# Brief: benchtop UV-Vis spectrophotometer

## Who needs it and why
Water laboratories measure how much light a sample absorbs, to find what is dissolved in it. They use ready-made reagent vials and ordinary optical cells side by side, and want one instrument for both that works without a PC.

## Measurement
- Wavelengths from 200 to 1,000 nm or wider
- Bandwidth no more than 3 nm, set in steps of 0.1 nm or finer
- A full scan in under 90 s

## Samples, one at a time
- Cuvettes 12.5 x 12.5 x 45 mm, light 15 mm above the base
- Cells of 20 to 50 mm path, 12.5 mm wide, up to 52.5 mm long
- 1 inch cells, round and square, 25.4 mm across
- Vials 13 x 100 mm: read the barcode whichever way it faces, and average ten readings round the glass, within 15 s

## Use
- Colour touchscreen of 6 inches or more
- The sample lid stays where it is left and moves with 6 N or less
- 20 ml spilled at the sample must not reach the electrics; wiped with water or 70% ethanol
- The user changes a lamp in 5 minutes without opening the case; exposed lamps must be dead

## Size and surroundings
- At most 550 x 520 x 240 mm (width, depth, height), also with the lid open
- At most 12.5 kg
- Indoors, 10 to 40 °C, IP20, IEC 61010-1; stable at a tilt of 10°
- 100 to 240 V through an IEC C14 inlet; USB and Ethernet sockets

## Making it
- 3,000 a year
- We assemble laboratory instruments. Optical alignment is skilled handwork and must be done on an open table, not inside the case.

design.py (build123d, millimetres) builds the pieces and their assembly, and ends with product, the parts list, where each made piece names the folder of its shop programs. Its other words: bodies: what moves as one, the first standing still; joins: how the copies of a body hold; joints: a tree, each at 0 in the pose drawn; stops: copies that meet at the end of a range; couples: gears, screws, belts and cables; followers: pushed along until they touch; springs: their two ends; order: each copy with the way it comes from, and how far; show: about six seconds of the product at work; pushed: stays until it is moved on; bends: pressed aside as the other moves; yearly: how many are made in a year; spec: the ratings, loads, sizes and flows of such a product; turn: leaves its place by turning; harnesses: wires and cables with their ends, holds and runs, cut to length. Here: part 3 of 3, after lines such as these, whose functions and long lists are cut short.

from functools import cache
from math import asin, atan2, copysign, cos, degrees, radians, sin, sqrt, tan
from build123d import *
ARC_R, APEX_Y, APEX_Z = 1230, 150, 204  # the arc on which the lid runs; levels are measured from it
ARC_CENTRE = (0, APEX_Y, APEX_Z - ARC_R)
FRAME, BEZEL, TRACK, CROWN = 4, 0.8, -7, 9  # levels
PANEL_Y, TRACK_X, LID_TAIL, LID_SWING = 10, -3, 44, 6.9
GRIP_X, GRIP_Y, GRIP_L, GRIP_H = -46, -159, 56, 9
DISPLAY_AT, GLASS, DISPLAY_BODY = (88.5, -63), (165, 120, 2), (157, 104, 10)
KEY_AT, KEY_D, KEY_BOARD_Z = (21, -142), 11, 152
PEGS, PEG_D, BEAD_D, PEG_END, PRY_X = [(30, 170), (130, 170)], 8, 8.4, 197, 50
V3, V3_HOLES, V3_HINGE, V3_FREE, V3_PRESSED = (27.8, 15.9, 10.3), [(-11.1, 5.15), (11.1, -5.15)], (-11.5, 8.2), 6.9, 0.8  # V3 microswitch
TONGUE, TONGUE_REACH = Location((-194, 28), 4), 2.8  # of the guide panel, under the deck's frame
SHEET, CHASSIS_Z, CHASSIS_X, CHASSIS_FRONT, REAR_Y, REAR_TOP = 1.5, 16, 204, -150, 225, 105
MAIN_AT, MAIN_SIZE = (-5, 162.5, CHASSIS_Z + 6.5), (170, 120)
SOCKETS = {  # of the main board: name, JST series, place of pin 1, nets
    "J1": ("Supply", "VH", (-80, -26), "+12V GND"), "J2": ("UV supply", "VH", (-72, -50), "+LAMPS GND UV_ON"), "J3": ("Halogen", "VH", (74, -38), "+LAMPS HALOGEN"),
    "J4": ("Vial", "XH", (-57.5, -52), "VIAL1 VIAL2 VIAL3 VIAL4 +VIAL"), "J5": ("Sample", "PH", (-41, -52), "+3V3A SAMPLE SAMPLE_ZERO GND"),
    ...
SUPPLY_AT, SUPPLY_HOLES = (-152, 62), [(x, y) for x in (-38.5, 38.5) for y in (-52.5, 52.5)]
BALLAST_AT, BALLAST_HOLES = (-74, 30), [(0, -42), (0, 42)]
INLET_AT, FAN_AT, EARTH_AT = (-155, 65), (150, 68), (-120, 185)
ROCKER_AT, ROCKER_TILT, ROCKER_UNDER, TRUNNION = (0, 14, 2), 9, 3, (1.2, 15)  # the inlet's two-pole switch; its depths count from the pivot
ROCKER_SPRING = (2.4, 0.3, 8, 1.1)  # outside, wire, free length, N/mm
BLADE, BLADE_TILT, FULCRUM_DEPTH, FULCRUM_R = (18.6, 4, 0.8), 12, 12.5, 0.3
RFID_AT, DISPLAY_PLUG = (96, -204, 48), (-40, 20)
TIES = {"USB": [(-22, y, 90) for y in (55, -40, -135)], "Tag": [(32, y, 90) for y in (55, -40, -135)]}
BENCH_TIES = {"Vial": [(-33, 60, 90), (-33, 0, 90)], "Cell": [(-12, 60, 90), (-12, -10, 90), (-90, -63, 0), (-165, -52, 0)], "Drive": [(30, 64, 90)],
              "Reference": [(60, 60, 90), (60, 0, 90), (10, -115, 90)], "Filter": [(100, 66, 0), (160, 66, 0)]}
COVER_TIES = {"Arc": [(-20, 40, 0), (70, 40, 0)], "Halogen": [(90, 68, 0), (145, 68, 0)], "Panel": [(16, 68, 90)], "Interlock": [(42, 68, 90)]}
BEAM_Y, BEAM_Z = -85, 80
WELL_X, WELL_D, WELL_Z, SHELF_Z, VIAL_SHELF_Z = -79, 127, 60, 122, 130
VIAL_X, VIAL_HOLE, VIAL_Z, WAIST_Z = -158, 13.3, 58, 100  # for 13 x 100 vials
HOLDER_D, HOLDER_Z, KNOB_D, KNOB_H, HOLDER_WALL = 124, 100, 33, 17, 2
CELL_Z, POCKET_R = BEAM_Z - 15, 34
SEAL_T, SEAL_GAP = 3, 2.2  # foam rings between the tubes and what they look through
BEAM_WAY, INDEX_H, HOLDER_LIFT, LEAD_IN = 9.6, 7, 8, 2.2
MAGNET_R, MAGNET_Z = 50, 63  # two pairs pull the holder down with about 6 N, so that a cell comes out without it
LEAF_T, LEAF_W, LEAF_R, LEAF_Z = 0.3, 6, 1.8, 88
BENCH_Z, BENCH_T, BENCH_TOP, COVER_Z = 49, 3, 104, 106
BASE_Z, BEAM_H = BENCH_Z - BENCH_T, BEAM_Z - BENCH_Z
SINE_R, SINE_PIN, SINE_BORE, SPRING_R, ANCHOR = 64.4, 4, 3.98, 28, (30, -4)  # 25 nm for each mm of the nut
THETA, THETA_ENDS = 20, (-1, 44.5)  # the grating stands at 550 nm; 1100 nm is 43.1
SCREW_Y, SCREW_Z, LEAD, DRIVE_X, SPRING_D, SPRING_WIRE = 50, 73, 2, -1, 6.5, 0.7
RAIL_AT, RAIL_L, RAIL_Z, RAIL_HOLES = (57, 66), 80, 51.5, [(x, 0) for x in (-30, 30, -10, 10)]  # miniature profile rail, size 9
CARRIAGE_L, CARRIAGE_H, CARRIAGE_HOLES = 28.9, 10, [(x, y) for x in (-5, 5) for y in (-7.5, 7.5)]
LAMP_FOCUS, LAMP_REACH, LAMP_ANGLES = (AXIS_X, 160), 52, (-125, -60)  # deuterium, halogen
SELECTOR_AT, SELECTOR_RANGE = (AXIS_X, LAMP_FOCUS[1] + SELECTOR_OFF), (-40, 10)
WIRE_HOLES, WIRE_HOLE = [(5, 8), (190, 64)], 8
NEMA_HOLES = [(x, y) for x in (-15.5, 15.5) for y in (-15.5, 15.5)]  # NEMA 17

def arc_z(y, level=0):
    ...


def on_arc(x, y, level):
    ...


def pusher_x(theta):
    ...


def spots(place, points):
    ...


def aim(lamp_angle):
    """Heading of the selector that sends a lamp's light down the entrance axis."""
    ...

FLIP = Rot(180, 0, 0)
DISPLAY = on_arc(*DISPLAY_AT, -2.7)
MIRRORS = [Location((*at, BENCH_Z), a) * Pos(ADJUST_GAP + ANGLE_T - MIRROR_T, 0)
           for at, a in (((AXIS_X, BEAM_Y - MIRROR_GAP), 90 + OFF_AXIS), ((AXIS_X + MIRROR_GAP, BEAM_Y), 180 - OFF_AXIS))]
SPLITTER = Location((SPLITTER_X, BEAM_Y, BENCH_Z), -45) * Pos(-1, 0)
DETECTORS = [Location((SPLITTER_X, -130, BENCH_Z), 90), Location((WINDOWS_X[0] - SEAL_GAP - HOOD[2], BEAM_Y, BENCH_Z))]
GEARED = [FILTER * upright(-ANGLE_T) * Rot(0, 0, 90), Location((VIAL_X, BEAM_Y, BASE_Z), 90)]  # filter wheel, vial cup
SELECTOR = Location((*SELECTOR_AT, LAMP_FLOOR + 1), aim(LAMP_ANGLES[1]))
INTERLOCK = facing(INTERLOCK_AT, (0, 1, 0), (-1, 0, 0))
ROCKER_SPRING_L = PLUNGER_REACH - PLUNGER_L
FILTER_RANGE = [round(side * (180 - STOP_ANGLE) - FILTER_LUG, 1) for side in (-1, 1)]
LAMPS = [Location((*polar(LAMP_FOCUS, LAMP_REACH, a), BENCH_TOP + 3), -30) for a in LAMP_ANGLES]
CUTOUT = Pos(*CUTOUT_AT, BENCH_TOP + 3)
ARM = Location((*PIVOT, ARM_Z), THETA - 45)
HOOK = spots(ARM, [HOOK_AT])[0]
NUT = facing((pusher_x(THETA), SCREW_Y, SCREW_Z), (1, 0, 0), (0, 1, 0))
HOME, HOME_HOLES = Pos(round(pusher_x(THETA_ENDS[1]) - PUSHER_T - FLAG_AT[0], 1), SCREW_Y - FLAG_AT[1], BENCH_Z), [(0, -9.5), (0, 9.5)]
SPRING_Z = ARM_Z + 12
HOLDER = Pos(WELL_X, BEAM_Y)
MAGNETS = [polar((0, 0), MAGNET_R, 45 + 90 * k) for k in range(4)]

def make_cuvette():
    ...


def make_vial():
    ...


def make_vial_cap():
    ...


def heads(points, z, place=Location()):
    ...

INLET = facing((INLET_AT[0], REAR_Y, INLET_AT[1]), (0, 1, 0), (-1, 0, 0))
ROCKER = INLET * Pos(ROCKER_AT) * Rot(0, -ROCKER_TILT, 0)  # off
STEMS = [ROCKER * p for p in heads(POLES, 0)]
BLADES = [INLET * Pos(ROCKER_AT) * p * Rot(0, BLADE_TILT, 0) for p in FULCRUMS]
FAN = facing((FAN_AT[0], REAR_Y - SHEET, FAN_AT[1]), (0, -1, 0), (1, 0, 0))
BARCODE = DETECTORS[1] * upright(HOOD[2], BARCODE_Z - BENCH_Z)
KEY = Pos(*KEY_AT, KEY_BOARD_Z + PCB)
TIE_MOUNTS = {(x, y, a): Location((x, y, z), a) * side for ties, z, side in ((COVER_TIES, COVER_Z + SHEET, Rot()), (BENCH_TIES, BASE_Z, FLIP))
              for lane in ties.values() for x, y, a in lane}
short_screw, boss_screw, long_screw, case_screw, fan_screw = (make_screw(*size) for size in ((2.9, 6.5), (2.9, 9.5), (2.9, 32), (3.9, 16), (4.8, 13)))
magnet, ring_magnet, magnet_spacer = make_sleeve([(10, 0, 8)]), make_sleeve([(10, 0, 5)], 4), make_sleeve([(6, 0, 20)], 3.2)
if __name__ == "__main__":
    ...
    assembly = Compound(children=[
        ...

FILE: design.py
        *[HOLDER * p * magnet for p in heads(MAGNETS, BENCH_Z)],  # Bench magnet
        *[HOLDER * p * ring_magnet for p in heads(MAGNETS[::2], MAGNET_Z)],  # Holder magnet
        *[HOLDER * p * magnet_spacer for p in heads(MAGNETS[::2], LEAF_Z, FLIP)],  # Holder spacer
        *[HOLDER * p * long_screw for p in heads(MAGNETS[::2], MAGNET_Z, FLIP)],  # Holder screw
        HOLDER * Pos(POCKET_R, 0, CELL_Z) * make_cuvette(),  # Cuvette-1
        Pos(VIAL_X, BEAM_Y, VIAL_Z) * make_vial(),  # Vial-1
        Pos(VIAL_X, BEAM_Y, VIAL_Z) * make_vial_cap(),  # Vial cap-1
    ])


# ---- The product
def made(material, finish, *names, **more):
    return {n: {"folder": n.lower().replace(" ", "_"), "material": material, "finish": finish, **more} for n in names}


def bought(what, *names, **more):
    return {n: {"bought": what, **more} for n in names}


def unit(what, name, material, finish, grams, **more):
    return bought(what, name, material=material, finish=finish, grams=grams, **more)


def tapped(points, z0, z1, d=3, pitch=0.5, male=False):
    return [{"male": male, "d": d, "pitch": pitch, "from": [x, y, z0], "to": [x, y, z1]} for x, y in points]


def some(name, last, first=1):
    return [f"{name}-{k}" for k in range(first, last + 1)]


def put(copies, way=(0, 0, 1), travel=70):
    return {"put": [copies] if isinstance(copies, str) else copies, "from": list(way), "travel": travel}


def group(name, first, *steps):
    return {"group": name, "steps": [{"put": [first]}, *steps]}


def ahead(place, sign=1):
    return [round(sign * v, 4) for v in Plane(place).x_dir]


def joint(name, kind, moves, at, axis, on="frame", **more):
    return {"name": name, "type": kind, "on": on, "moves": moves, "at": list(at), "axis": list(axis), **more}


UP, DOWN, LEFT, RIGHT, FRONT, BACK, AXIAL = (0, 0, 1), (0, 0, -1), (-1, 0, 0), (1, 0, 0), (0, -1, 0), (0, 1, 0), [(0, 0)]
SCREW_MOTOR, GEARED_MOTOR = "NEMA 17 hybrid stepping motor 1.3 A with ground Tr8 x 2 spindle", "28 mm tin-can stepping gearmotor, 12 V, 64 to 1"
FLAT_MOTOR, GUIDE_UNIT = "flat NEMA 17 hybrid stepping motor 1 A on ball bearings, 20 long, D shaft 5", f"profile rail and carriage miniature 9, standard, {RAIL_L} long, 1.86 kN"
INTERLOCK_UNIT = "V3 microswitch with 26 mm lever, normally open, 4.8 tabs, 10 A 250 V"
BAND_GLASS = {"Band glass UG11": "#20103a glass", "Band glass BG38": "#7cc7d6 glass", "Band glass OG515": "#f2c21a glass", "Band glass RG715": "#40080c glass"}
BAND_COPIES = [f"{name}-1" for name in BAND_GLASS]
FAN_UNIT, SWITCH_UNIT = "axial fan 60 x 60 x 15, 12 V, 28 m3/h", "surface-mount key switch, 6 mm square, 1.6 N"
INLET_UNIT = f"IEC appliance inlet with switch and 2 A fuse, C14, prewired, snap-in, 1.5 mm; rocker 3 N, on compression springs of {ROCKER_SPRING[3]} N/mm, free length {ROCKER_SPRING[2]}"
VIAL_UNIT = "reagent vial 13 x 100 with cap"
NUT_RANGE = [round(pusher_x(t) - pusher_x(THETA), 2) for t in THETA_ENDS[::-1]]
LID_OPEN, ON_COVER, OFF_SEAL = {"lid": LID_SWING}, sum(map(len, COVER_TIES.values())), [SEAL_GAP - SEAL_T - 0.3, 0, 0]


# ---- Wiring
def lead(copy, at, out, by="lead", **more):
    return {"on": copy, "by": by, "at": [round(v, 2) for v in at], "out": [round(v, 4) for v in out], **more}


def socket(board, ref="J1"):
    return {"board": board, "ref": ref}


def cores(ref, end, size, amps, **renamed):
    """A wire from each pin of a main board's socket to the same pin of an end."""
    colours, nets = iter(("blue", "white", "yellow", "orange")), SOCKETS[ref][3].split()
    return [[net + (f">{renamed[f'pin{k}']}" if f"pin{k}" in renamed else ""), f"{ref}.{k}", f"{end}.{k}",
             f"{size} {'black' if net == 'GND' else 'red' if net.startswith(('+', 'VBUS')) else next(colours)}", amps] for k, net in enumerate(nets, 1)]


def harness(name, after, refs, ends, runs, wires, **holds):
    """Its ties are t1, t2 and so on; refs are its sockets on the main board."""
    for k, at in enumerate({**TIES, **BENCH_TIES, **COVER_TIES}.get(name, []), 1):
        place = Location((*at[:2], CHASSIS_Z + 2.5), at[2]) if name in TIES else TIE_MOUNTS[at] * Pos(0, 0, 6.5)
        holds[f"t{k}"] = {"tie": "Chassis-1" if name in TIES else f"Tie mount-{list(TIE_MOUNTS).index(at) + 1}", "at": list(place.position), "along": ahead(place)}
    plug = {"keyed": "by the colour of its housing", "fitted_in_place": name in ("Drive", "Filter"), **({"after": "@bench"} if name in BENCH_TIES else {})}
    return {"name": name, "after": after, "ends": {**{ref: socket("Main board-1", ref) | plug for ref in refs.split()}, **ends}, "holds": holds, "runs": runs, "wires": wires}


def down(ref, length):
    """From a socket of the front row, over the board's edge to the first tie."""
    x, y = spots(Pos(MAIN_AT), [SOCKETS[ref][2]])[0]
    return [ref, length, [x + 3, y - 12, 42], "t1"]


def motor_lead(k):
    return {"motor": lead(f"Geared motor-{k}", (GEARED[k - 1] * Pos(0, -25, -15)).position, -Plane(GEARED[k - 1]).y_dir)}


def terminals(*places):
    """Forks under the supply's screws: L, N, earth, two of minus, two of plus."""
    at = [[SUPPLY_AT[0] + 9.5 * (k - 3), SUPPLY_AT[1] + 57, CHASSIS_Z + 17] for k in places]
    return lead("Power supply-1", Vector(at[0]) / 2 + Vector(at[-1]) / 2, BACK, "fork M3.5", row=UP, pins={str(k): p for k, p in enumerate(at, 1)})


def lamp_plug(k, copy, ways):
    return {"lamp": lead(copy, (LAMPS[k] * Pos(0, 0, 20)).position, UP, f"Mini-Fit {ways}", row=ahead(LAMPS[k]))}


def breakout(*at):
    return {"at": list(at), "along": list(UP)}


HARNESSES = [
    harness("Mains", "@chassis", "", {"inlet": lead("Mains inlet-1", (INLET * Pos(0, 5, -24)).position, FRONT, "spade 4.8", row=RIGHT, pitch=8), "supply": terminals(0, 1, 2)},
            [{"via": ["inlet", 80, "supply"], "cover": "sleeve"}],
            [[net, f"inlet.{k}", f"supply.{k}", f"0.75 mm2 {colour}", 1.2] for k, net, colour in ((1, "L", "brown"), (2, "N", "blue"), (3, "PE", "green-yellow"))]),
    harness("Earth", "Mains inlet-1", "", {"inlet": lead("Mains inlet-1", (INLET * Pos(0, -14, -24)).position, FRONT, "spade 4.8"),
                                           "stud": lead("Earth stud-1", (*EARTH_AT, CHASSIS_Z), FRONT, "ring M4", row=UP)},
            [["inlet", 75, [-138, 160, 30], "stud"]], [["PE", "inlet.1", "stud.1", "0.75 mm2 green-yellow"]]),
    harness("Power", "@chassis", "J1", {"supply": terminals(5, 4)}, [["supply", 90, [-118, 146, 52], [-92, 139, 58], "J1"]], cores("J1", "supply", "AWG18", 7)),
    harness("UV supply", "@chassis", "J2", {"supply": lead("Deuterium supply-1", (BALLAST_AT[0], 60, CHASSIS_Z + 26), UP)},
            [["J2", 85, [-74, 86, 66], "supply"]], cores("J2", "supply", "AWG20", 3)),
    harness("Fan", "@chassis", "J14", {"fan": lead("Fan-1", (FAN * Pos(-30, -16, 8)).position, LEFT)}, [["J14", 85, [84, 198, 58], "fan"]], cores("J14", "fan", "AWG26", 0.13)),
    harness("Tag", "@chassis", "J8", {"reader": lead("Tag reader-1", (RFID_AT[0] - 20, RFID_AT[1] + 3.5, RFID_AT[2]), LEFT)},
            [[*down("J8", 75), 97, "t2", 97, "t3", 100, [42, -184, 32], "reader"]], cores("J8", "reader", "AWG26", 0.08)),
    harness("USB", "USB board-1", "J7", {"port": socket("USB board-1", "J2")},
            [{"via": [*down("J7", 75), 97, "t2", 97, "t3", 140, [-34, -168, 26], [-66, -180, 74], [-82, -190, 80], "port"], "cover": "twisted"}],
            cores("J7", "port", "AWG26", 0.5, pin1="+5V")),
    harness("Vial", "Mount screw-1", "J4", motor_lead(2), [[*down("J4", 70), 62, "t2", 145, [-42, -36, 26], [-66, -70, 26], [-100, -83, 31], "motor"]], cores("J4", "motor", "AWG26", 0.12)),
    harness("Selector", "@bench", "J13", {"motor": lead("Selector motor-1", (SELECTOR_AT[0] - 21.15, SELECTOR_AT[1], BASE_Z - 14), LEFT)},
            [["J13", 105, [62, 172, 52], [82, 168, 36], "motor"]], cores("J13", "motor", "AWG26", 0.5)),
    harness("Filter", "Mount screw-1", "J12", motor_lead(1), [[*down("J12", 80), 62, "t2", 85, [184, 64, 37], [*WIRE_HOLES[1], 50], [198, 55, 72], "motor"]],
            cores("J12", "motor", "AWG26", 0.12)),
    harness("Drive", "Mount screw-1", "J10 J11",
            {"motor": lead("Grating motor-1", (DRIVE_X - 29, SCREW_Y - 21.15, SCREW_Z), FRONT), "home": lead("Home sensor-1", (HOME * Pos(-3, -4.5, 5)).position, LEFT)},
            [down("J10", 67), down("J11", 62), ["t1", 89, [24, 26, 35], [8, 10, 36], [*WIRE_HOLES[0], 46], "y"], ["y", 57, [-12, 10, 74], "motor"], ["y", 52, [13, 18, 67], [19, 32, 57], "home"]],
            cores("J10", "motor", "AWG24", 0.8) + cores("J11", "home", "AWG26", 0.02), y=breakout(*WIRE_HOLES[0], 57)),
    harness("Cell", "@reader", "J5 J6", {"eye": socket("Detector board-2"), "reader": lead("Barcode reader-1", (BARCODE * Pos(0, 0, -30)).position, LEFT)},
            [down("J5", 75), down("J6", 70), ["t1", 72, "t2", 120, [-18, -38, 29], [-45, -60, 36], "t3", 79, "t4"], ["t4", 80, [-190, -60, 38], [-208, -76, 44], "eye"],
             ["t4", 134, [-190, -56, 38], [-212, -64, 52], [-218, -78, 92], "reader"]],
            cores("J5", "eye", "AWG26", 0.01, pin1="+3V3", pin2="OUT", pin3="BIAS") + cores("J6", "reader", "AWG26", 0.15)),
    harness("Reference", "Mount screw-1", "J9", {"eye": socket("Detector board-1")},
            [[*down("J9", 70), 62, "t2", 135, [52, -36, 29], "t3", 95, [22, -148, 29], [39, -159, 44], "eye"]], cores("J9", "eye", "AWG26", 0.01, pin1="+3V3", pin2="OUT", pin3="BIAS")),
    harness("Arc", "Flange screw-1", "", {"supply": lead("Deuterium supply-1", (BALLAST_AT[0], 40, CHASSIS_Z + 26), UP), **lamp_plug(0, "Deuterium lamp-1", 3)},
            [["supply", 115, [-62, 40, 108], "t1", 92, "t2", 135, [100, 60, 130], [113, 103, 156], "lamp"]],
            [[net, f"supply.{k}", f"lamp.{k}", f"AWG20 {colour} PTFE 600 V", amps] for k, net, colour, amps in ((1, "ANODE", "red", 0.3), (2, "HEATER", "blue", 4), (3, "CATHODE", "black", 4))]),
    harness("Halogen", "Flange screw-1", "J3", lamp_plug(1, "Halogen lamp-1", 2),
            [["J3", 130, [68, 108, 100], [68, 78, 118], "t1", 57, "t2", 105, [168, 80, 130], [172, 103, 156], "lamp"]], cores("J3", "lamp", "AWG20 PTFE", 1.7)),
    # The lamps' 12 V passes the lamp panel's switch and the cut-out. Leads to the top lie in loops, so that it can be stood beside the case
    harness("Interlock", "Flange screw-1", "J20",
            {"common": lead("Interlock switch-1", (INTERLOCK * Pos(-9, -9)).position, DOWN, "spade 4.8"), "contact": lead("Interlock switch-1", (INTERLOCK * Pos(15, -1.5)).position, LEFT, "spade 4.8"),
             "cutout": lead("Thermal cut-out-1", (CUTOUT * Pos(0, 0, 13)).position, UP, "spade 6.3", row=BACK, pitch=12)},
            [["J20", 140, [62, 130, 100], [44, 100, 116], "t1"], ["cutout", 160, [104, 152, 150], [60, 120, 128], "t1"],
             ["t1", 330, [42, 30, 122], [58, -20, 126], [76, 20, 134], [50, 110, 138], [30, 160, 132], "y"], ["y", 38, [42, 170, 152], "common"], ["y", 60, [6, 170, 172], "contact"]],
            [["+FUSED", "J20.2", "common.1", "AWG18 red", 4.6], ["+SHUT", "contact.1", "cutout.1", "AWG18 orange PTFE", 4.6], ["+LAMPS", "cutout.2", "J20.1", "AWG18 red PTFE", 4.6]],
            y=breakout(28, 170, 145)),
    harness("Panel", "Flange screw-1", "J15 J16",
            {"display": lead("Display-1", (DISPLAY * Pos(*DISPLAY_PLUG, -DISPLAY_BODY[2])).position, -Plane(DISPLAY).z_dir, "JST XH 4", row=RIGHT), "key": socket("Key board-1")},
            [["J15", 148, [24, 135, 98], "t1"], ["J16", 148, [10, 135, 98], "t1"],
             {"via": ["t1", 380, [18, 40, 121], [40, -30, 114], [110, -20, 114], [150, -50, 114], [120, -80, 118], [65, -55, 135], "display"], "cover": "braid"},
             ["t1", 440, [14, 40, 121], [30, -50, 114], [90, -90, 113], [150, -105, 113], [120, -135, 113], [45, -140, 116], "key"]],
            cores("J15", "display", "AWG24", 0.8) + cores("J16", "key", "AWG26", 0.01))]


# ---- What a user does
def act(name, joint, ends, grip, at, by, curve):
    return {"act": name, "joint": joint, "from": ends[0], "to": ends[1], "grip": grip, "at": [round(v, 1) for v in at], "hold": "Lower shell-1", "by": by, "curve": curve, "source": "worked"}


LID_GRIP, LID_DRAG = (GRIP_X, GRIP_Y + 4.5, arc_z(GRIP_Y, GRIP_H / 2)), [["Lid felt-1", "Guide panel-1"], ["Lid-1", "Deck-1"]]
KNOB, CELL_TOP = (WELL_X, BEAM_Y, HOLDER_Z + KNOB_H - 6), (WELL_X + POCKET_R, BEAM_Y - 6.25, CELL_Z + 42)
TOGGLES = [[f"Rocker plunger-{k}", f"Contact blade-{k}"] for k in (1, 2)]
ACTS = [
    act("mains on", "mains", (0, 2 * ROCKER_TILT), "Mains rocker-1", (INLET * Pos(7, 14, 6)).position, [*some("Rocker spring", 2), *TOGGLES],
        [[0, 3.1], [6.7, 2.6], [9, 0.7], [11.3, -1.1], [18, -1.7]]),
    act("key press", "key", (0, 0.25), "Key-1", on_arc(*KEY_AT, BEZEL + 0.8).position, ["dome of the bought switch"], [[0, 0.3], [0.15, 1.6], [0.22, 0.9], [0.25, 2]]),
    act("slide lid open", "lid", (0, LID_SWING), "Lid-1", LID_GRIP, LID_DRAG, [[0, 2.5], [0.2, 2.1], [LID_SWING, 2]]),
    act("cuvette out", "cuvette", (0, 40), "Cuvette-1", CELL_TOP, [["Cell spring-1", "Cuvette-1"]], [[0, 1.5], [10, 1.4], [15, 0.1], [40, 0.1]]),
    act("cuvette in", "cuvette", (40, 0), "Cuvette-1", CELL_TOP, [["Cell spring-1", "Cuvette-1"]], [[40, -0.1], [15, -0.1], [11.5, 2], [10, 1.3], [0, 1.3]]),
    act("tube from hole", "vial", (0, 75), "Vial cap-1", (VIAL_X, BEAM_Y, VIAL_Z + 93), ["its weight"], [[0, 0.15], [75, 0.15]]),
    act("lift holder off its keys", "holder.slide", (0, HOLDER_LIFT), "Cell holder-1", KNOB, [*some("Holder magnet", 2), "its weight"], [[0, 7.4], [2, 5.1], [4, 3.7], [HOLDER_LIFT, 2.4]]),
    act("turn holder", "holder.turn", (0, 90), "Cell holder-1", KNOB, some("Holder magnet", 2), [[0, 0], [10, 27], [25, 8], [45, 0], [65, -8], [80, -27], [90, 0]]),
    act("slide lid shut", "lid", (LID_SWING, 0), "Lid-1", LID_GRIP, LID_DRAG, [[LID_SWING, 2.3], [6.7, 1.9], [0, 1.7]])]

product = {
    "name": "Benchtop UV-Vis spectrophotometer",
    "yearly": 3000,
    "pieces": {
        **made("PC-ABS V0", "#16293f plastic", "Lower shell", "Upper shell", "Air grid"),
        **made("PC-ABS V0", "#bcc5cc plastic", "Deck", "Lid", "Guide panel", "Lamp panel"),
        **made("ABS", "#2f9be0 plastic", "Badge", "Key"),
        **made("PP", "black plastic", "Compartment", "Drip tray"),
        **made("acetal (POM)", "black plastic", "Cell holder", "Vial cup"),
        **made("PBT-GF30", "black plastic", "Filter wheel", "Lamp shield", "Lamp grip"),
        **made("felt", "black felt", "Lid felt"),
        **made("felt", "white felt", "Filter pad"),  # an open filter fleece
        **made("foam", "black foam", "Cover gasket", "Shield gasket", "Light seal"),
        **made("galvanised steel DX51D", "zinc steel", "Chassis"),
        **made("aluminium A380", "black paint", "Optical bench", "Grating arm", "Lamp house"),
        **made("aluminium 5052-H32", "black anodised aluminium", "Bench cover", "Lamp cover", "Mirror plate"),
        **made("aluminium 6063-T6", "black anodised aluminium", "Mirror mount", "Optic mount", "Detector mount", "Drive bracket", "Filter bracket", "Interlock bracket",
               "Detector shield", "Lamp duct"),
        **made("aluminium 6061-T6", "black anodised aluminium", "Selector post", "Lens tube", "Light hood"),
        **made("stainless steel 303", "stainless steel", "Spindle"),
        **made("stainless steel 304", "stainless steel", "Pusher", "Slit", "Return spring", "Mirror spring"),
        **made("stainless spring steel 301", "stainless steel", "Cell spring", flexible=True),
        **made("quartz glass", "clear", "Window", "Partial reflector"),
        **{name: {"folder": "band_glass", "material": "amber glass", "finish": finish} for name, finish in BAND_GLASS.items()},
        **made("FR4", "green", "Main board", "Detector board", "USB board", "Key board"),
        **bought("ISO7045 M3x4", "Supply screw"), **bought("ISO7045 M3x5", "Motor screw"), **bought("DIN137 M3", "Supply washer", "Motor washer"),
        **bought("ISO7045 M3x6", "Board screw", "Module screw", "Detector screw", "Selector screw", "Cut-out screw"), **bought("ISO7045 M5x10", "Post screw", "Bench screw"),
        **bought("ISO7045 M3x8", "Drive screw", "Pusher screw", "Flange screw", "Sensor screw", "Mount screw", "Cover screw"),
        **bought("TAPPING 2.9x6.5", "Leaf screw", finish="stainless steel"), **bought("TAPPING 2.9x32", "Holder screw", finish="stainless steel"),
        **bought("TAPPING 2.9x9.5", "Tab screw", "Guide screw", "Key screw", "Grid screw", "Chassis screw", "Well screw", "USB screw", "Tray screw", "Bracket screw"),
        **bought("TAPPING 3.9x16", "Case screw"), **bought("TAPPING 4.8x13", "Fan screw"),
        **bought("ISO7045 M3x16", "House screw", "Interlock screw", finish="stainless steel"), **bought("ISO4762 M3x6", "Carriage screw"), **bought("ISO4762 M3x8", "Rail screw"),
        **bought("ISO4026 M3x5", "Set screw"), **bought("ISO4026 M3x12", "Jack screw"), **bought("ISO4762 M3x16", "Adjusting screw"),  # fitted with thread lock
        **bought("STANDOFF M3x8", "Board standoff"), **bought("STUD M4x12", "Earth stud"), **bought("CLINCH M3", "Flange nut"),
        **bought("FOOT 20x4", "Foot"), **bought("DIN6799 5", "Spindle clip"), **bought("ISO2338 4x20", "Sine pin"), **bought("MAGNET 10x8", "Bench magnet"),
        **bought("ORING 12x1.5", "Window ring"),

        **unit("steatite spacer bush 8 x 3.2 x 4", "Ceramic spacer", "ceramic steatite", "white ceramic", 0.45),
        **unit("grooved pin ISO 8740, 3 x 10", "Flag pin", "steel", "blackened steel", 0.55),
        **unit("ring magnet 10 x 4 x 5, magnetised along, neodymium", "Holder magnet", "neodymium magnet", "nickel", 2.5),
        **unit("aluminium round spacer M3 x 20, plain, outside 6", "Holder spacer", "aluminium", "aluminium", 1.1),
        **bought("spring lock washer M3, DIN 7980, square section, 3.1 x 5.6 x 1", "Drive washer", "Pusher washer", material="spring steel", finish="zinc steel", grams=0.1),
        **unit("serrated flange nut M4, class 8, zinc plated", "Earth nut", "steel", "zinc steel", 1.5, threads=tapped(AXIAL, 0, 4.6, 4, 0.7)),
        **unit("grooved pin ISO 8740, 2 x 6", "Stop pin", "steel", "zinc steel", 0.15),
        **unit("grooved pin with neck DIN 1469, 3 x 14", "Spring anchor", "steel", "zinc steel", 0.8),
        **unit("flanged sintered bush 6 x 10 x 6, flange 14 x 2", "Bush", "sintered bronze", "bronze", 3),
        **unit("rubber grommet for a 12 mm hole, 12 x 8, 3 mm panel", "Grommet", "rubber", "black rubber", 1, flexible=True),
        **unit("rubber grommet for an 8 mm hole, 8 x 4.5, 3 mm panel", "Wire grommet", "rubber", "black rubber", 0.5, flexible=True),
        **unit("self-adhesive cable tie mount 19 x 19", "Tie mount", "pa6", "white plastic", 0.7),
        **unit("brass pillar, tapped M5, 30 long, 8 across flats", "Bench post", "brass", "brass", 11, threads=tapped(AXIAL, 0, 12, 5, 0.8) + tapped(AXIAL, 30, 18, 5, 0.8)),
        **unit("brass pillar with stud, M3, 15 long", "Detector spacer", "brass", "brass", 3.3,
               threads=tapped(AXIAL, 0, -6, male=True) + tapped(AXIAL, 15, 9)),
        **unit("7 inch colour touch display module with serial controller, 5 V 4 W", "Display", "glass", "#8fc6e6 plastic", 320),
        **unit(SWITCH_UNIT, "Key switch", "pa6", "black plastic", 0.25), **unit(SWITCH_UNIT, "Key switch button", "pom", "grey plastic", 0.03),
        **unit("enclosed mains power supply 12 V 100 W, 129 x 97 x 30", "Power supply", "aluminium", "aluminium", 340, threads=tapped(SUPPLY_HOLES, 0, 3)),
        **unit("deuterium arc supply module, 12 V in, 300 mA out", "Deuterium supply", "aluminium", "aluminium", 180, threads=tapped(BALLAST_HOLES, 0, 8)),
        **unit(INLET_UNIT, "Mains inlet", "pa6", "black plastic", 26), **unit(INLET_UNIT, "Mains rocker", "pc", "black plastic", 1.5),
        **unit(INLET_UNIT, "Rocker spring", "spring steel", "steel", 0.04), **unit(INLET_UNIT, "Rocker plunger", "pa6", "white plastic", 0.03),
        **unit(INLET_UNIT, "Contact blade", "brass", "brass", 0.5),
        **unit(FAN_UNIT, "Fan", "pbt", "black plastic", 24), **unit(FAN_UNIT, "Fan rotor", "pbt", "black plastic", 17),
        **unit("RFID reader module 13.56 MHz with antenna, 5 V", "Tag reader", "abs", "black plastic", 8),
        **unit("2D barcode scan module, 5 V", "Barcode reader", "abs", "black plastic", 6),
        **unit("slotted optical sensor, 5 mm gap, 5 V", "Home sensor", "pc", "black plastic", 2),
        **unit(SCREW_MOTOR, "Grating motor", "steel", "black paint", 214, threads=tapped(NEMA_HOLES, 0, -4.5)),
        **unit(SCREW_MOTOR, "Lead screw", "stainless steel 304", "steel", 45, threads=tapped(AXIAL, 3, 100, 8, LEAD, True)),
        **unit("flanged lead screw nut Tr8 x 2, brass", "Lead nut", "brass", "brass", 14, threads=tapped(AXIAL, -10, 5, 8, LEAD)),
        **unit(GUIDE_UNIT, "Guide rail", "bearing steel", "steel", 30), **unit(GUIDE_UNIT, "Carriage", "bearing steel", "steel", 16, threads=tapped(CARRIAGE_HOLES, CARRIAGE_H, CARRIAGE_H - 3.5)),
        **unit(FLAT_MOTOR, "Selector motor", "steel", "black paint", 126, threads=tapped(NEMA_HOLES, 0, -4.5)), **unit(FLAT_MOTOR, "Selector shaft", "steel", "steel", 6),
        **unit(INTERLOCK_UNIT, "Interlock switch", "pbt", "black plastic", 6), **unit(INTERLOCK_UNIT, "Interlock lever", "stainless steel 304", "stainless steel", 0.6),
        **unit("thermal cut-out, bimetal thermostat on a flat bracket, opens at 90 C, 10 A", "Thermal cut-out", "bakelite", "black plastic", 6),
        **unit(GEARED_MOTOR, "Geared motor", "steel", "zinc steel", 39), **unit(GEARED_MOTOR, "Geared shaft", "steel", "steel", 2),
        **unit("plane diffraction grating 25 x 25 x 6, 1200 lines/mm", "Grating", "glass", "chrome", 9),
        **unit("concave mirror 25 mm, f 125, UV aluminium", "Concave mirror", "glass", "chrome", 6),
        **unit("concave mirror 20 mm, f 40, UV aluminium", "Selector mirror", "glass", "chrome", 3),
        **unit("silica lens 12 mm, plano-convex, f 50", "Cell lens", "glass", "clear", 0.5),
        **unit("silica lens 20 mm, plano-convex, f 25", "Detector lens", "glass", "clear", 3),
        **unit("deuterium lamp 30 W on a prealigned flange", "Deuterium lamp", "glass", "clear", 70),
        **unit("halogen lamp 12 V 20 W on a prealigned flange", "Halogen lamp", "glass", "clear", 25),
        **unit("self-adhesive hot-surface warning label, ISO 7010 W017, 24 x 18", "Warning label", "pc", "#f2c21a plastic", 0.16),
        **unit("cuvette 12.5 x 12.5 x 45, 10 mm path", "Cuvette", "glass", "clear", 6, prop=True),
        **unit(VIAL_UNIT, "Vial", "glass", "clear", 12, prop=True), **unit(VIAL_UNIT, "Vial cap", "pp", "white plastic", 1, prop=True)},
    "bodies": {
        "frame": ["Lower shell-1"], "lid": ["Lid-1", "Lid felt-1"], "key": ["Key-1", "Key switch button-1"], "rocker": ["Mains rocker-1"], "rotor": ["Fan rotor-1"],
        "lamp panel": ["Lamp panel-1"], "lever": ["Interlock lever-1"],
        **{f"{body} {k}": [copy] for k, pair in enumerate(TOGGLES, 1) for body, copy in zip(("plunger", "blade"), pair)},
        "lead screw": ["Lead screw-1"], "nut": ["Lead nut-1", "Pusher-1", "Carriage-1", "Flag pin-1", *some("Carriage screw", 4), *some("Pusher washer", 2), *some("Pusher screw", 2)],
        "arm": ["Grating arm-1", "Spindle-1", "Spindle clip-1", "Grating-1", "Sine pin-1", "Spring anchor-1"],
        "wheel": ["Geared shaft-1", "Filter wheel-1", *BAND_COPIES], "selector": ["Selector shaft-1", "Selector post-1", "Selector mirror-1", "Set screw-1", "Jack screw-1", "Stop pin-2"],
        "cup": ["Geared shaft-2", "Vial cup-1"], "cuvette": ["Cuvette-1"], "vial": ["Vial-1", "Vial cap-1"],
        "holder": ["Cell holder-1", *some("Cell spring", 5), *some("Leaf screw", 5), *some("Holder spacer", 2), *some("Holder magnet", 2), *some("Holder screw", 2)]},
    "joins": [
        *[[a, b, "glue"] for a, b in (
            ("Deck-1", "Upper shell-1"), ("Badge-1", "Upper shell-1"), ("Display-1", "Deck-1"), ("Lid felt-1", "Lid-1"), ("Tag reader-1", "Lower shell-1"),
            ("Grating-1", "Grating arm-1"), ("Partial reflector-1", "Optic mount-1"), ("Selector mirror-1", "Selector post-1"), ("Cell lens-1", "Lens tube-1"),
            ("Lens tube-1", "Optical bench-1"), ("Barcode reader-1", "Detector shield-2"), ("Cover gasket-1", "Bench cover-1"), ("Filter wheel-1", "Geared shaft-1"),
            ("Lamp shield-1", "Lamp cover-1"), ("Warning label-1", "Lamp shield-1"), ("Lamp grip-1", "Deuterium lamp-1"), ("Lamp grip-2", "Halogen lamp-1"),
            ("Lamp duct-1", "Optical bench-1"), ("Light seal-3", "Barcode reader-1"), ("Light seal-4", "Lens tube-1"), *[(c, "Filter wheel-1") for c in BAND_COPIES],
            *[(f"{a}-{k}", f"{b}-{k}") for a, b in (("Concave mirror", "Mirror plate"), ("Light seal", "Light hood"), ("Shield gasket", "Detector board")) for k in (1, 2)],
            *[(f"{a}-{k}", f"Detector mount-{k}") for a in ("Detector lens", "Light hood", "Detector shield") for k in (1, 2)],
            *[(c, b) for a, n, b in (("Foot", 4, "Lower shell-1"), ("Slit", 2, "Optical bench-1"), ("Tie mount", ON_COVER, "Bench cover-1")) for c in some(a, n)],
            *[(c, "Optical bench-1") for c in some("Tie mount", len(TIE_MOUNTS), ON_COVER + 1) + some("Bench magnet", 4)])],
        *[[a, b, "press"] for a, b in (
            ("Earth stud-1", "Chassis-1"), ("Spindle-1", "Grating arm-1"), ("Sine pin-1", "Grating arm-1"), ("Spring anchor-1", "Grating arm-1"),
            ("Spring anchor-2", "Optical bench-1"), ("Stop pin-1", "Filter bracket-1"), ("Stop pin-2", "Selector post-1"), ("Stop pin-3", "Lamp cover-1"),
            ("Flag pin-1", "Pusher-1"), ("Vial cup-1", "Geared shaft-2"), *zip(some("Window", 3), some("Window ring", 3)),
            *[(c, b) for a, n, b in (("Board standoff", 6, "Chassis-1"), ("Bush", 2, "Optical bench-1"), ("Window ring", 3, "Compartment-1"),
                                     ("Flange nut", 6, "Lamp cover-1")) for c in some(a, n)])],
        *[[c, b, "snap"] for a, b in (("Grommet", "Deck-1"), ("Wire grommet", "Optical bench-1")) for c in some(a, 2)],
        ["Mains inlet-1", "Chassis-1", "snap"], ["Key switch-1", "Key board-1", "solder"]],
    "joints": [
        joint("lid", "hinge", "lid", ARC_CENTRE, LEFT, range=[0, LID_SWING], holds_by=["Lid felt-1", "Guide panel-1"]),  # it has no pin: it slides on an arc
        joint("lamp panel", "slide", "lamp panel", (*PEGS[0], APEX_Z), UP, range=[0, 40], loose=True, holds_by=["Grommet-1", "Lamp panel-1"]),
        joint("interlock", "hinge", "lever", (INTERLOCK * Pos(*V3_HINGE)).position, BACK, range=[0, round(V3_FREE - V3_PRESSED, 1)]),
        joint("key", "slide", "key", KEY.position, DOWN, range=[0, 0.25]),
        joint("mains", "hinge", "rocker", ROCKER.position, UP, range=[0, 2 * ROCKER_TILT]),
        *[joint(f"plunger {k}", "slide", f"plunger {k}", p.position, Plane(p).z_dir, "rocker", range=[0, 1]) for k, p in enumerate(STEMS, 1)],
        *[joint(f"blade {k}", "hinge", f"blade {k}", p.position, DOWN, range=[0, 2 * BLADE_TILT]) for k, p in enumerate(BLADES, 1)],
        joint("fan", "hinge", "rotor", FAN.position, FRONT),
        joint("scan", "hinge", "lead screw", (0, SCREW_Y, SCREW_Z), RIGHT, range=[-v * 360 / LEAD for v in NUT_RANGE[::-1]]),
        joint("nut", "slide", "nut", NUT.position, RIGHT, range=NUT_RANGE),
        joint("grating", "hinge", "arm", ARM.position, UP, range=[t - THETA for t in THETA_ENDS]),
        joint("filter", "hinge", "wheel", GEARED[0].position, FRONT, range=FILTER_RANGE),
        joint("selector", "hinge", "selector", SELECTOR.position, UP, range=list(SELECTOR_RANGE)),
        joint("vial turn", "hinge", "cup", GEARED[1].position, UP),
        # Magnets hold the holder on its keys; once lifted, it turns without end
        joint("holder", "turn-slide", "holder", (WELL_X, BEAM_Y, WELL_Z), UP, range={"slide": [0, 150], "turn": [0, 360]}, loose=True, after={**LID_OPEN, "holder.slide": HOLDER_LIFT}),
        joint("cuvette", "slide", "cuvette", (WELL_X + POCKET_R, BEAM_Y, CELL_Z), UP, "holder", range=[0, 140], loose=True, after=LID_OPEN),
        joint("vial", "slide", "vial", (VIAL_X, BEAM_Y, VIAL_Z), UP, "cup", range=[0, 140], loose=True, after=LID_OPEN)],  # only friction turns it with the cup
    "stops": [{"joint": "lid", "at": 0, "between": ["Lid-1", "Deck-1"]}, {"joint": "lid", "at": LID_SWING, "between": ["Lid-1", "Guide panel-1"]},
              *[{"joint": "nut", "at": v, "between": [c, "Optical bench-1"]} for v, c in zip(NUT_RANGE, ("Pusher-1", "Carriage-1"))],
              *[{"joint": "mains", "at": v, "between": ["Mains rocker-1", "Mains inlet-1"]} for v in (0, 2 * ROCKER_TILT)],
              *[{"joint": f"blade {k}", "at": v, "between": [f"Contact blade-{k}", "Mains inlet-1"]} for k in (1, 2) for v in (0, 2 * BLADE_TILT)],
              *[{"joint": "filter", "at": v, "between": ["Filter wheel-1", "Stop pin-1"]} for v in FILTER_RANGE],
              *[{"joint": "selector", "at": v, "between": ["Stop pin-2", "Lamp house-1"]} for v in SELECTOR_RANGE]],
    "couples": [{"follows": "nut", "drive": "scan", "ratio": -LEAD / 360, "between": ["Lead nut-1", "Lead screw-1"]}],
    "followers": [{"joint": "grating", "between": ["Sine pin-1", "Pusher-1"], "toward": 1}, {"joint": "interlock", "between": ["Interlock lever-1", "Lamp panel-1"], "toward": 1},
                  *[{"joint": f"blade {k}", "between": [f"Contact blade-{k}", "Mains rocker-1"], "pushed": True} for k in (1, 2)],  # the plunger throws it sooner than the ears
                  *[{"joint": f"plunger {k}", "between": pair, "toward": -1} for k, pair in enumerate(TOGGLES, 1)]],
    "springs": [{"copy": "Return spring-1", "from": ["frame", [*ANCHOR, SPRING_Z]], "to": ["arm", [*HOOK, SPRING_Z]]},  # its loops lie in the anchors' necks and are not drawn
                *[{"copy": f"Rocker spring-{k}", "from": ["rocker", list(p.position)], "to": [f"plunger {k}", list((p * Pos(0, 0, -ROCKER_SPRING_L)).position)]}
                  for k, p in enumerate(STEMS, 1)]],
    "bends": [["Cell spring-1", "Cuvette-1"]],
    "order": [
        {"put": ["Lower shell-1"]}, put(some("Foot", 4), DOWN), put("Filter pad-1", DOWN), put("Air grid-1", DOWN), put(some("Grid screw", 2), DOWN), put("Tag reader-1"),
        group("chassis", "Chassis-1", put([*some("Board standoff", 6), "Earth stud-1"], DOWN),
              put([*some("Bench post", 3), "Power supply-1", "Deuterium supply-1"]), put(some("Supply washer", 4), DOWN),
              put(some("Post screw", 3) + some("Module screw", 2) + some("Supply screw", 4), DOWN),
              put(["Mains inlet-1", "Mains rocker-1", *some("Rocker spring", 2), *some("Rocker plunger", 2), *some("Contact blade", 2)], BACK),
              put("Earth nut-1"), put(["Fan-1", "Fan rotor-1"], travel=90), put(some("Fan screw", 4), BACK),
              {"put": ["Main board-1"], "path": [[0, -8, 0], [0, 0, 100]]}),
        {"put": ["@chassis"], "path": [[0, 0, 180]]}, put(some("Chassis screw", 8)),
        {"put": ["USB board-1"], "path": [[0, 12, 0], [0, 0, 60]]}, put(some("Board screw", 6) + some("USB screw", 2)),
        group("arm", "Grating arm-1", put("Spindle-1", DOWN), put(["Sine pin-1", "Spring anchor-1"]), put("Grating-1", ahead(ARM))),
        group("pusher", "Pusher-1", put("Flag pin-1", DOWN), put("Lead nut-1", RIGHT), put(some("Pusher washer", 2), RIGHT), put(some("Pusher screw", 2), RIGHT)),
        group("drive", "Drive bracket-1", put(["Grating motor-1", "Lead screw-1"], LEFT, 120), put(some("Drive washer", 4), RIGHT, 110),
              put(some("Drive screw", 4), RIGHT, 110), put("@pusher", RIGHT)),
        group("wheel", "Filter wheel-1", put(BAND_COPIES, FRONT)),
        group("filter", "Filter bracket-1", put("Stop pin-1", FRONT), put(["Geared motor-1", "Geared shaft-1"], BACK), put(some("Motor washer", 2), BACK),
              put(some("Motor screw", 2), BACK), put("@wheel", FRONT)),
        *[group(f"eye {k}", f"Detector board-{k}", put(f"Shield gasket-{k}", ahead(d))) for k, d in enumerate(DETECTORS, 1)],
        *[group(f"detector {k}", f"Detector mount-{k}", *[put(f"{c}-{k}", ahead(d)) for c in ("Detector lens", "Light hood", "Light seal")],
                *[put(c, ahead(d, -1)) for c in (some("Detector spacer", 2 * k, 2 * k - 1), f"Detector shield-{k}", f"@eye {k}", some("Detector screw", 2 * k, 2 * k - 1))])
          for k, d in enumerate(DETECTORS, 1)],
        *[group(f"mirror {k}", f"Mirror plate-{k}", *[put(c, ahead(m)) for c in (f"Concave mirror-{k}", some("Mirror spring", 3 * k, 3 * k - 2), f"Mirror mount-{k}",
                                                                                some("Adjusting screw", 3 * k, 3 * k - 2))]) for k, m in enumerate(MIRRORS, 1)],
        group("splitter", "Optic mount-1", put("Partial reflector-1", ahead(SPLITTER))),
        group("tube", "Lens tube-1", put("Cell lens-1", RIGHT), put("Light seal-4", LEFT)),
        group("reader", "Barcode reader-1", put("Light seal-3", RIGHT)),
        group("cover", "Bench cover-1", put("Cover gasket-1", DOWN), put(some("Tie mount", ON_COVER))),
        group("well", "Compartment-1", put(some("Window ring", 2), LEFT), put("Window ring-3", RIGHT), put(some("Window", 2), LEFT), put("Window-3", RIGHT)),
        group("selector", "Selector post-1", put("Jack screw-1"), put(["Stop pin-2", "Selector mirror-1"], ahead(SELECTOR))),
        group("lamp cover", "Lamp cover-1", put(some("Flange nut", 6), DOWN), put(["Stop pin-3", "Thermal cut-out-1"]), put(some("Cut-out screw", 2)),
              put("Lamp shield-1"), put("Warning label-1")),
        group("bench", "Optical bench-1", put(["Bush-1", "Spring anchor-2", "Home sensor-1", *some("Wire grommet", 2), *some("Slit", 2), *some("Bench magnet", 4)]),
              put(["Bush-2", *some("Tie mount", len(TIE_MOUNTS), ON_COVER + 1)], DOWN), put(["Guide rail-1", "Carriage-1"]), put(some("Sensor screw", 2) + some("Rail screw", 2)),
              put("@arm", travel=90), put("Spindle clip-1", LEFT, 15), put("@drive"), put(some("Carriage screw", 4)), put("Return spring-1"), put("@filter"),
              put(["Geared motor-2", "Geared shaft-2"], DOWN), put(some("Motor washer", 4, 3), DOWN), put(some("Motor screw", 4, 3), DOWN),
              put(["Selector motor-1", "Selector shaft-1"], DOWN), put(some("Selector screw", 4) + some("Ceramic spacer", 4)), put("Lamp house-1"), put(some("House screw", 4), DOWN),
              {"put": ["Lamp duct-1"], "path": [[0, 20, 0], [0, 0, 50]]}, put("@selector"), put("Set screw-1", ahead(SELECTOR * Rot(0, 0, 90)), 12),
              put("@tube", LEFT, 20), put("@mirror 1"), put("@mirror 2"), put("@splitter"), put("@detector 1", FRONT), put(some("Mount screw", 10) + some("Mount screw", 14, 13)),
              put("@cover"), put(some("Cover screw", 11)), put("Drip tray-1"), {"put": ["@well"], "path": [OFF_SEAL, [0, 0, 90]]},
              put([*some("Well screw", 3), "Tray screw-1"], DOWN), put("Vial cup-1", travel=140),
              put("@detector 2", LEFT), put(some("Mount screw", 12, 11)), {"put": ["@reader"], "path": [OFF_SEAL, [0, -60, 0]]}),
        put("@bench", travel=160), put(some("Bench screw", 3)), put("@lamp cover"), put(some("Cover screw", 15, 12)),
        group("lamp 1", "Deuterium lamp-1", put("Lamp grip-1")), group("lamp 2", "Halogen lamp-1", put("Lamp grip-2")),
        put("@lamp 1"), put("@lamp 2"), put(some("Flange screw", 4)),
        group("interlock", "Interlock bracket-1", put(["Interlock switch-1", "Interlock lever-1"], FRONT), put(some("Interlock screw", 2), FRONT)),
        group("lid", "Lid-1", put("Lid felt-1")),
        group("key board", "Key board-1", put(["Key switch-1", "Key switch button-1"])),
        group("top", "Upper shell-1", put("Badge-1"), put("Deck-1"), put(["Display-1", *some("Grommet", 2)]), put("Key-1", DOWN), put("@key board", DOWN),
              put("@interlock", DOWN), put(some("Key screw", 2) + some("Bracket screw", 2), DOWN),
              put("@lid"), {"put": ["Guide panel-1"], "path": [[TONGUE_REACH, 0, 0], [0, 0, 70]]}, put(some("Guide screw", 2), DOWN), put("Tab screw-1")),
        group("holder", "Cell holder-1", put(some("Cell spring", 5) + some("Holder spacer", 2), DOWN), put(some("Holder magnet", 2), DOWN),
              put(some("Leaf screw", 5) + some("Holder screw", 2), DOWN)),
        put("@holder", travel=140), put(["Cuvette-1", "Vial-1", "Vial cap-1"], travel=140),  # the user puts these in last, with the lid slid back
        put("@top", travel=140), put(some("Case screw", 4), DOWN, 200), put("Lamp panel-1")],
    "show": [{"move": LID_OPEN, "seconds": 1.2}, {"move": {"vial": 70, "cuvette": 40}, "seconds": 0.8}, {"move": {"vial": 0, "cuvette": 0}, "seconds": 0.8},
             {"move": {"lid": 0}, "seconds": 1}, {"light": True, "seconds": 0.3},
             {"move": {"scan": -2160, "filter": -144, "selector": round(aim(LAMP_ANGLES[0]) - aim(LAMP_ANGLES[1]), 1), "vial turn": 360, "fan": 1440}, "seconds": 2, "steady": True}],
    "harnesses": HARNESSES,
    "spec": {"size": [500, 460, 215], "grams": 11000, "volts": 230, "watts": 100, "ip": 20, "range_c": [10, 40], "acts": ACTS,
             "mates": [["Cell holder-1", "cuvette holder"], ["Compartment-1", "13x100 hole"], ["Cuvette-1", "cuvette"], ["Vial-1", "13x100"], ["Drive bracket-1", "NEMA 17"]],
             "wetted": ["Cuvette-1", "Vial-1", "Compartment-1", "Cell holder-1", "Vial cup-1", "Drip tray-1"], "meets": ["water", "ethanol"],  # the last four only by spills and cleaning
             "work": [{"drive": "scan", "by": "motor", "out": "grating", "travel": THETA_ENDS[1] - THETA_ENDS[0], "rated": 130}]},
}
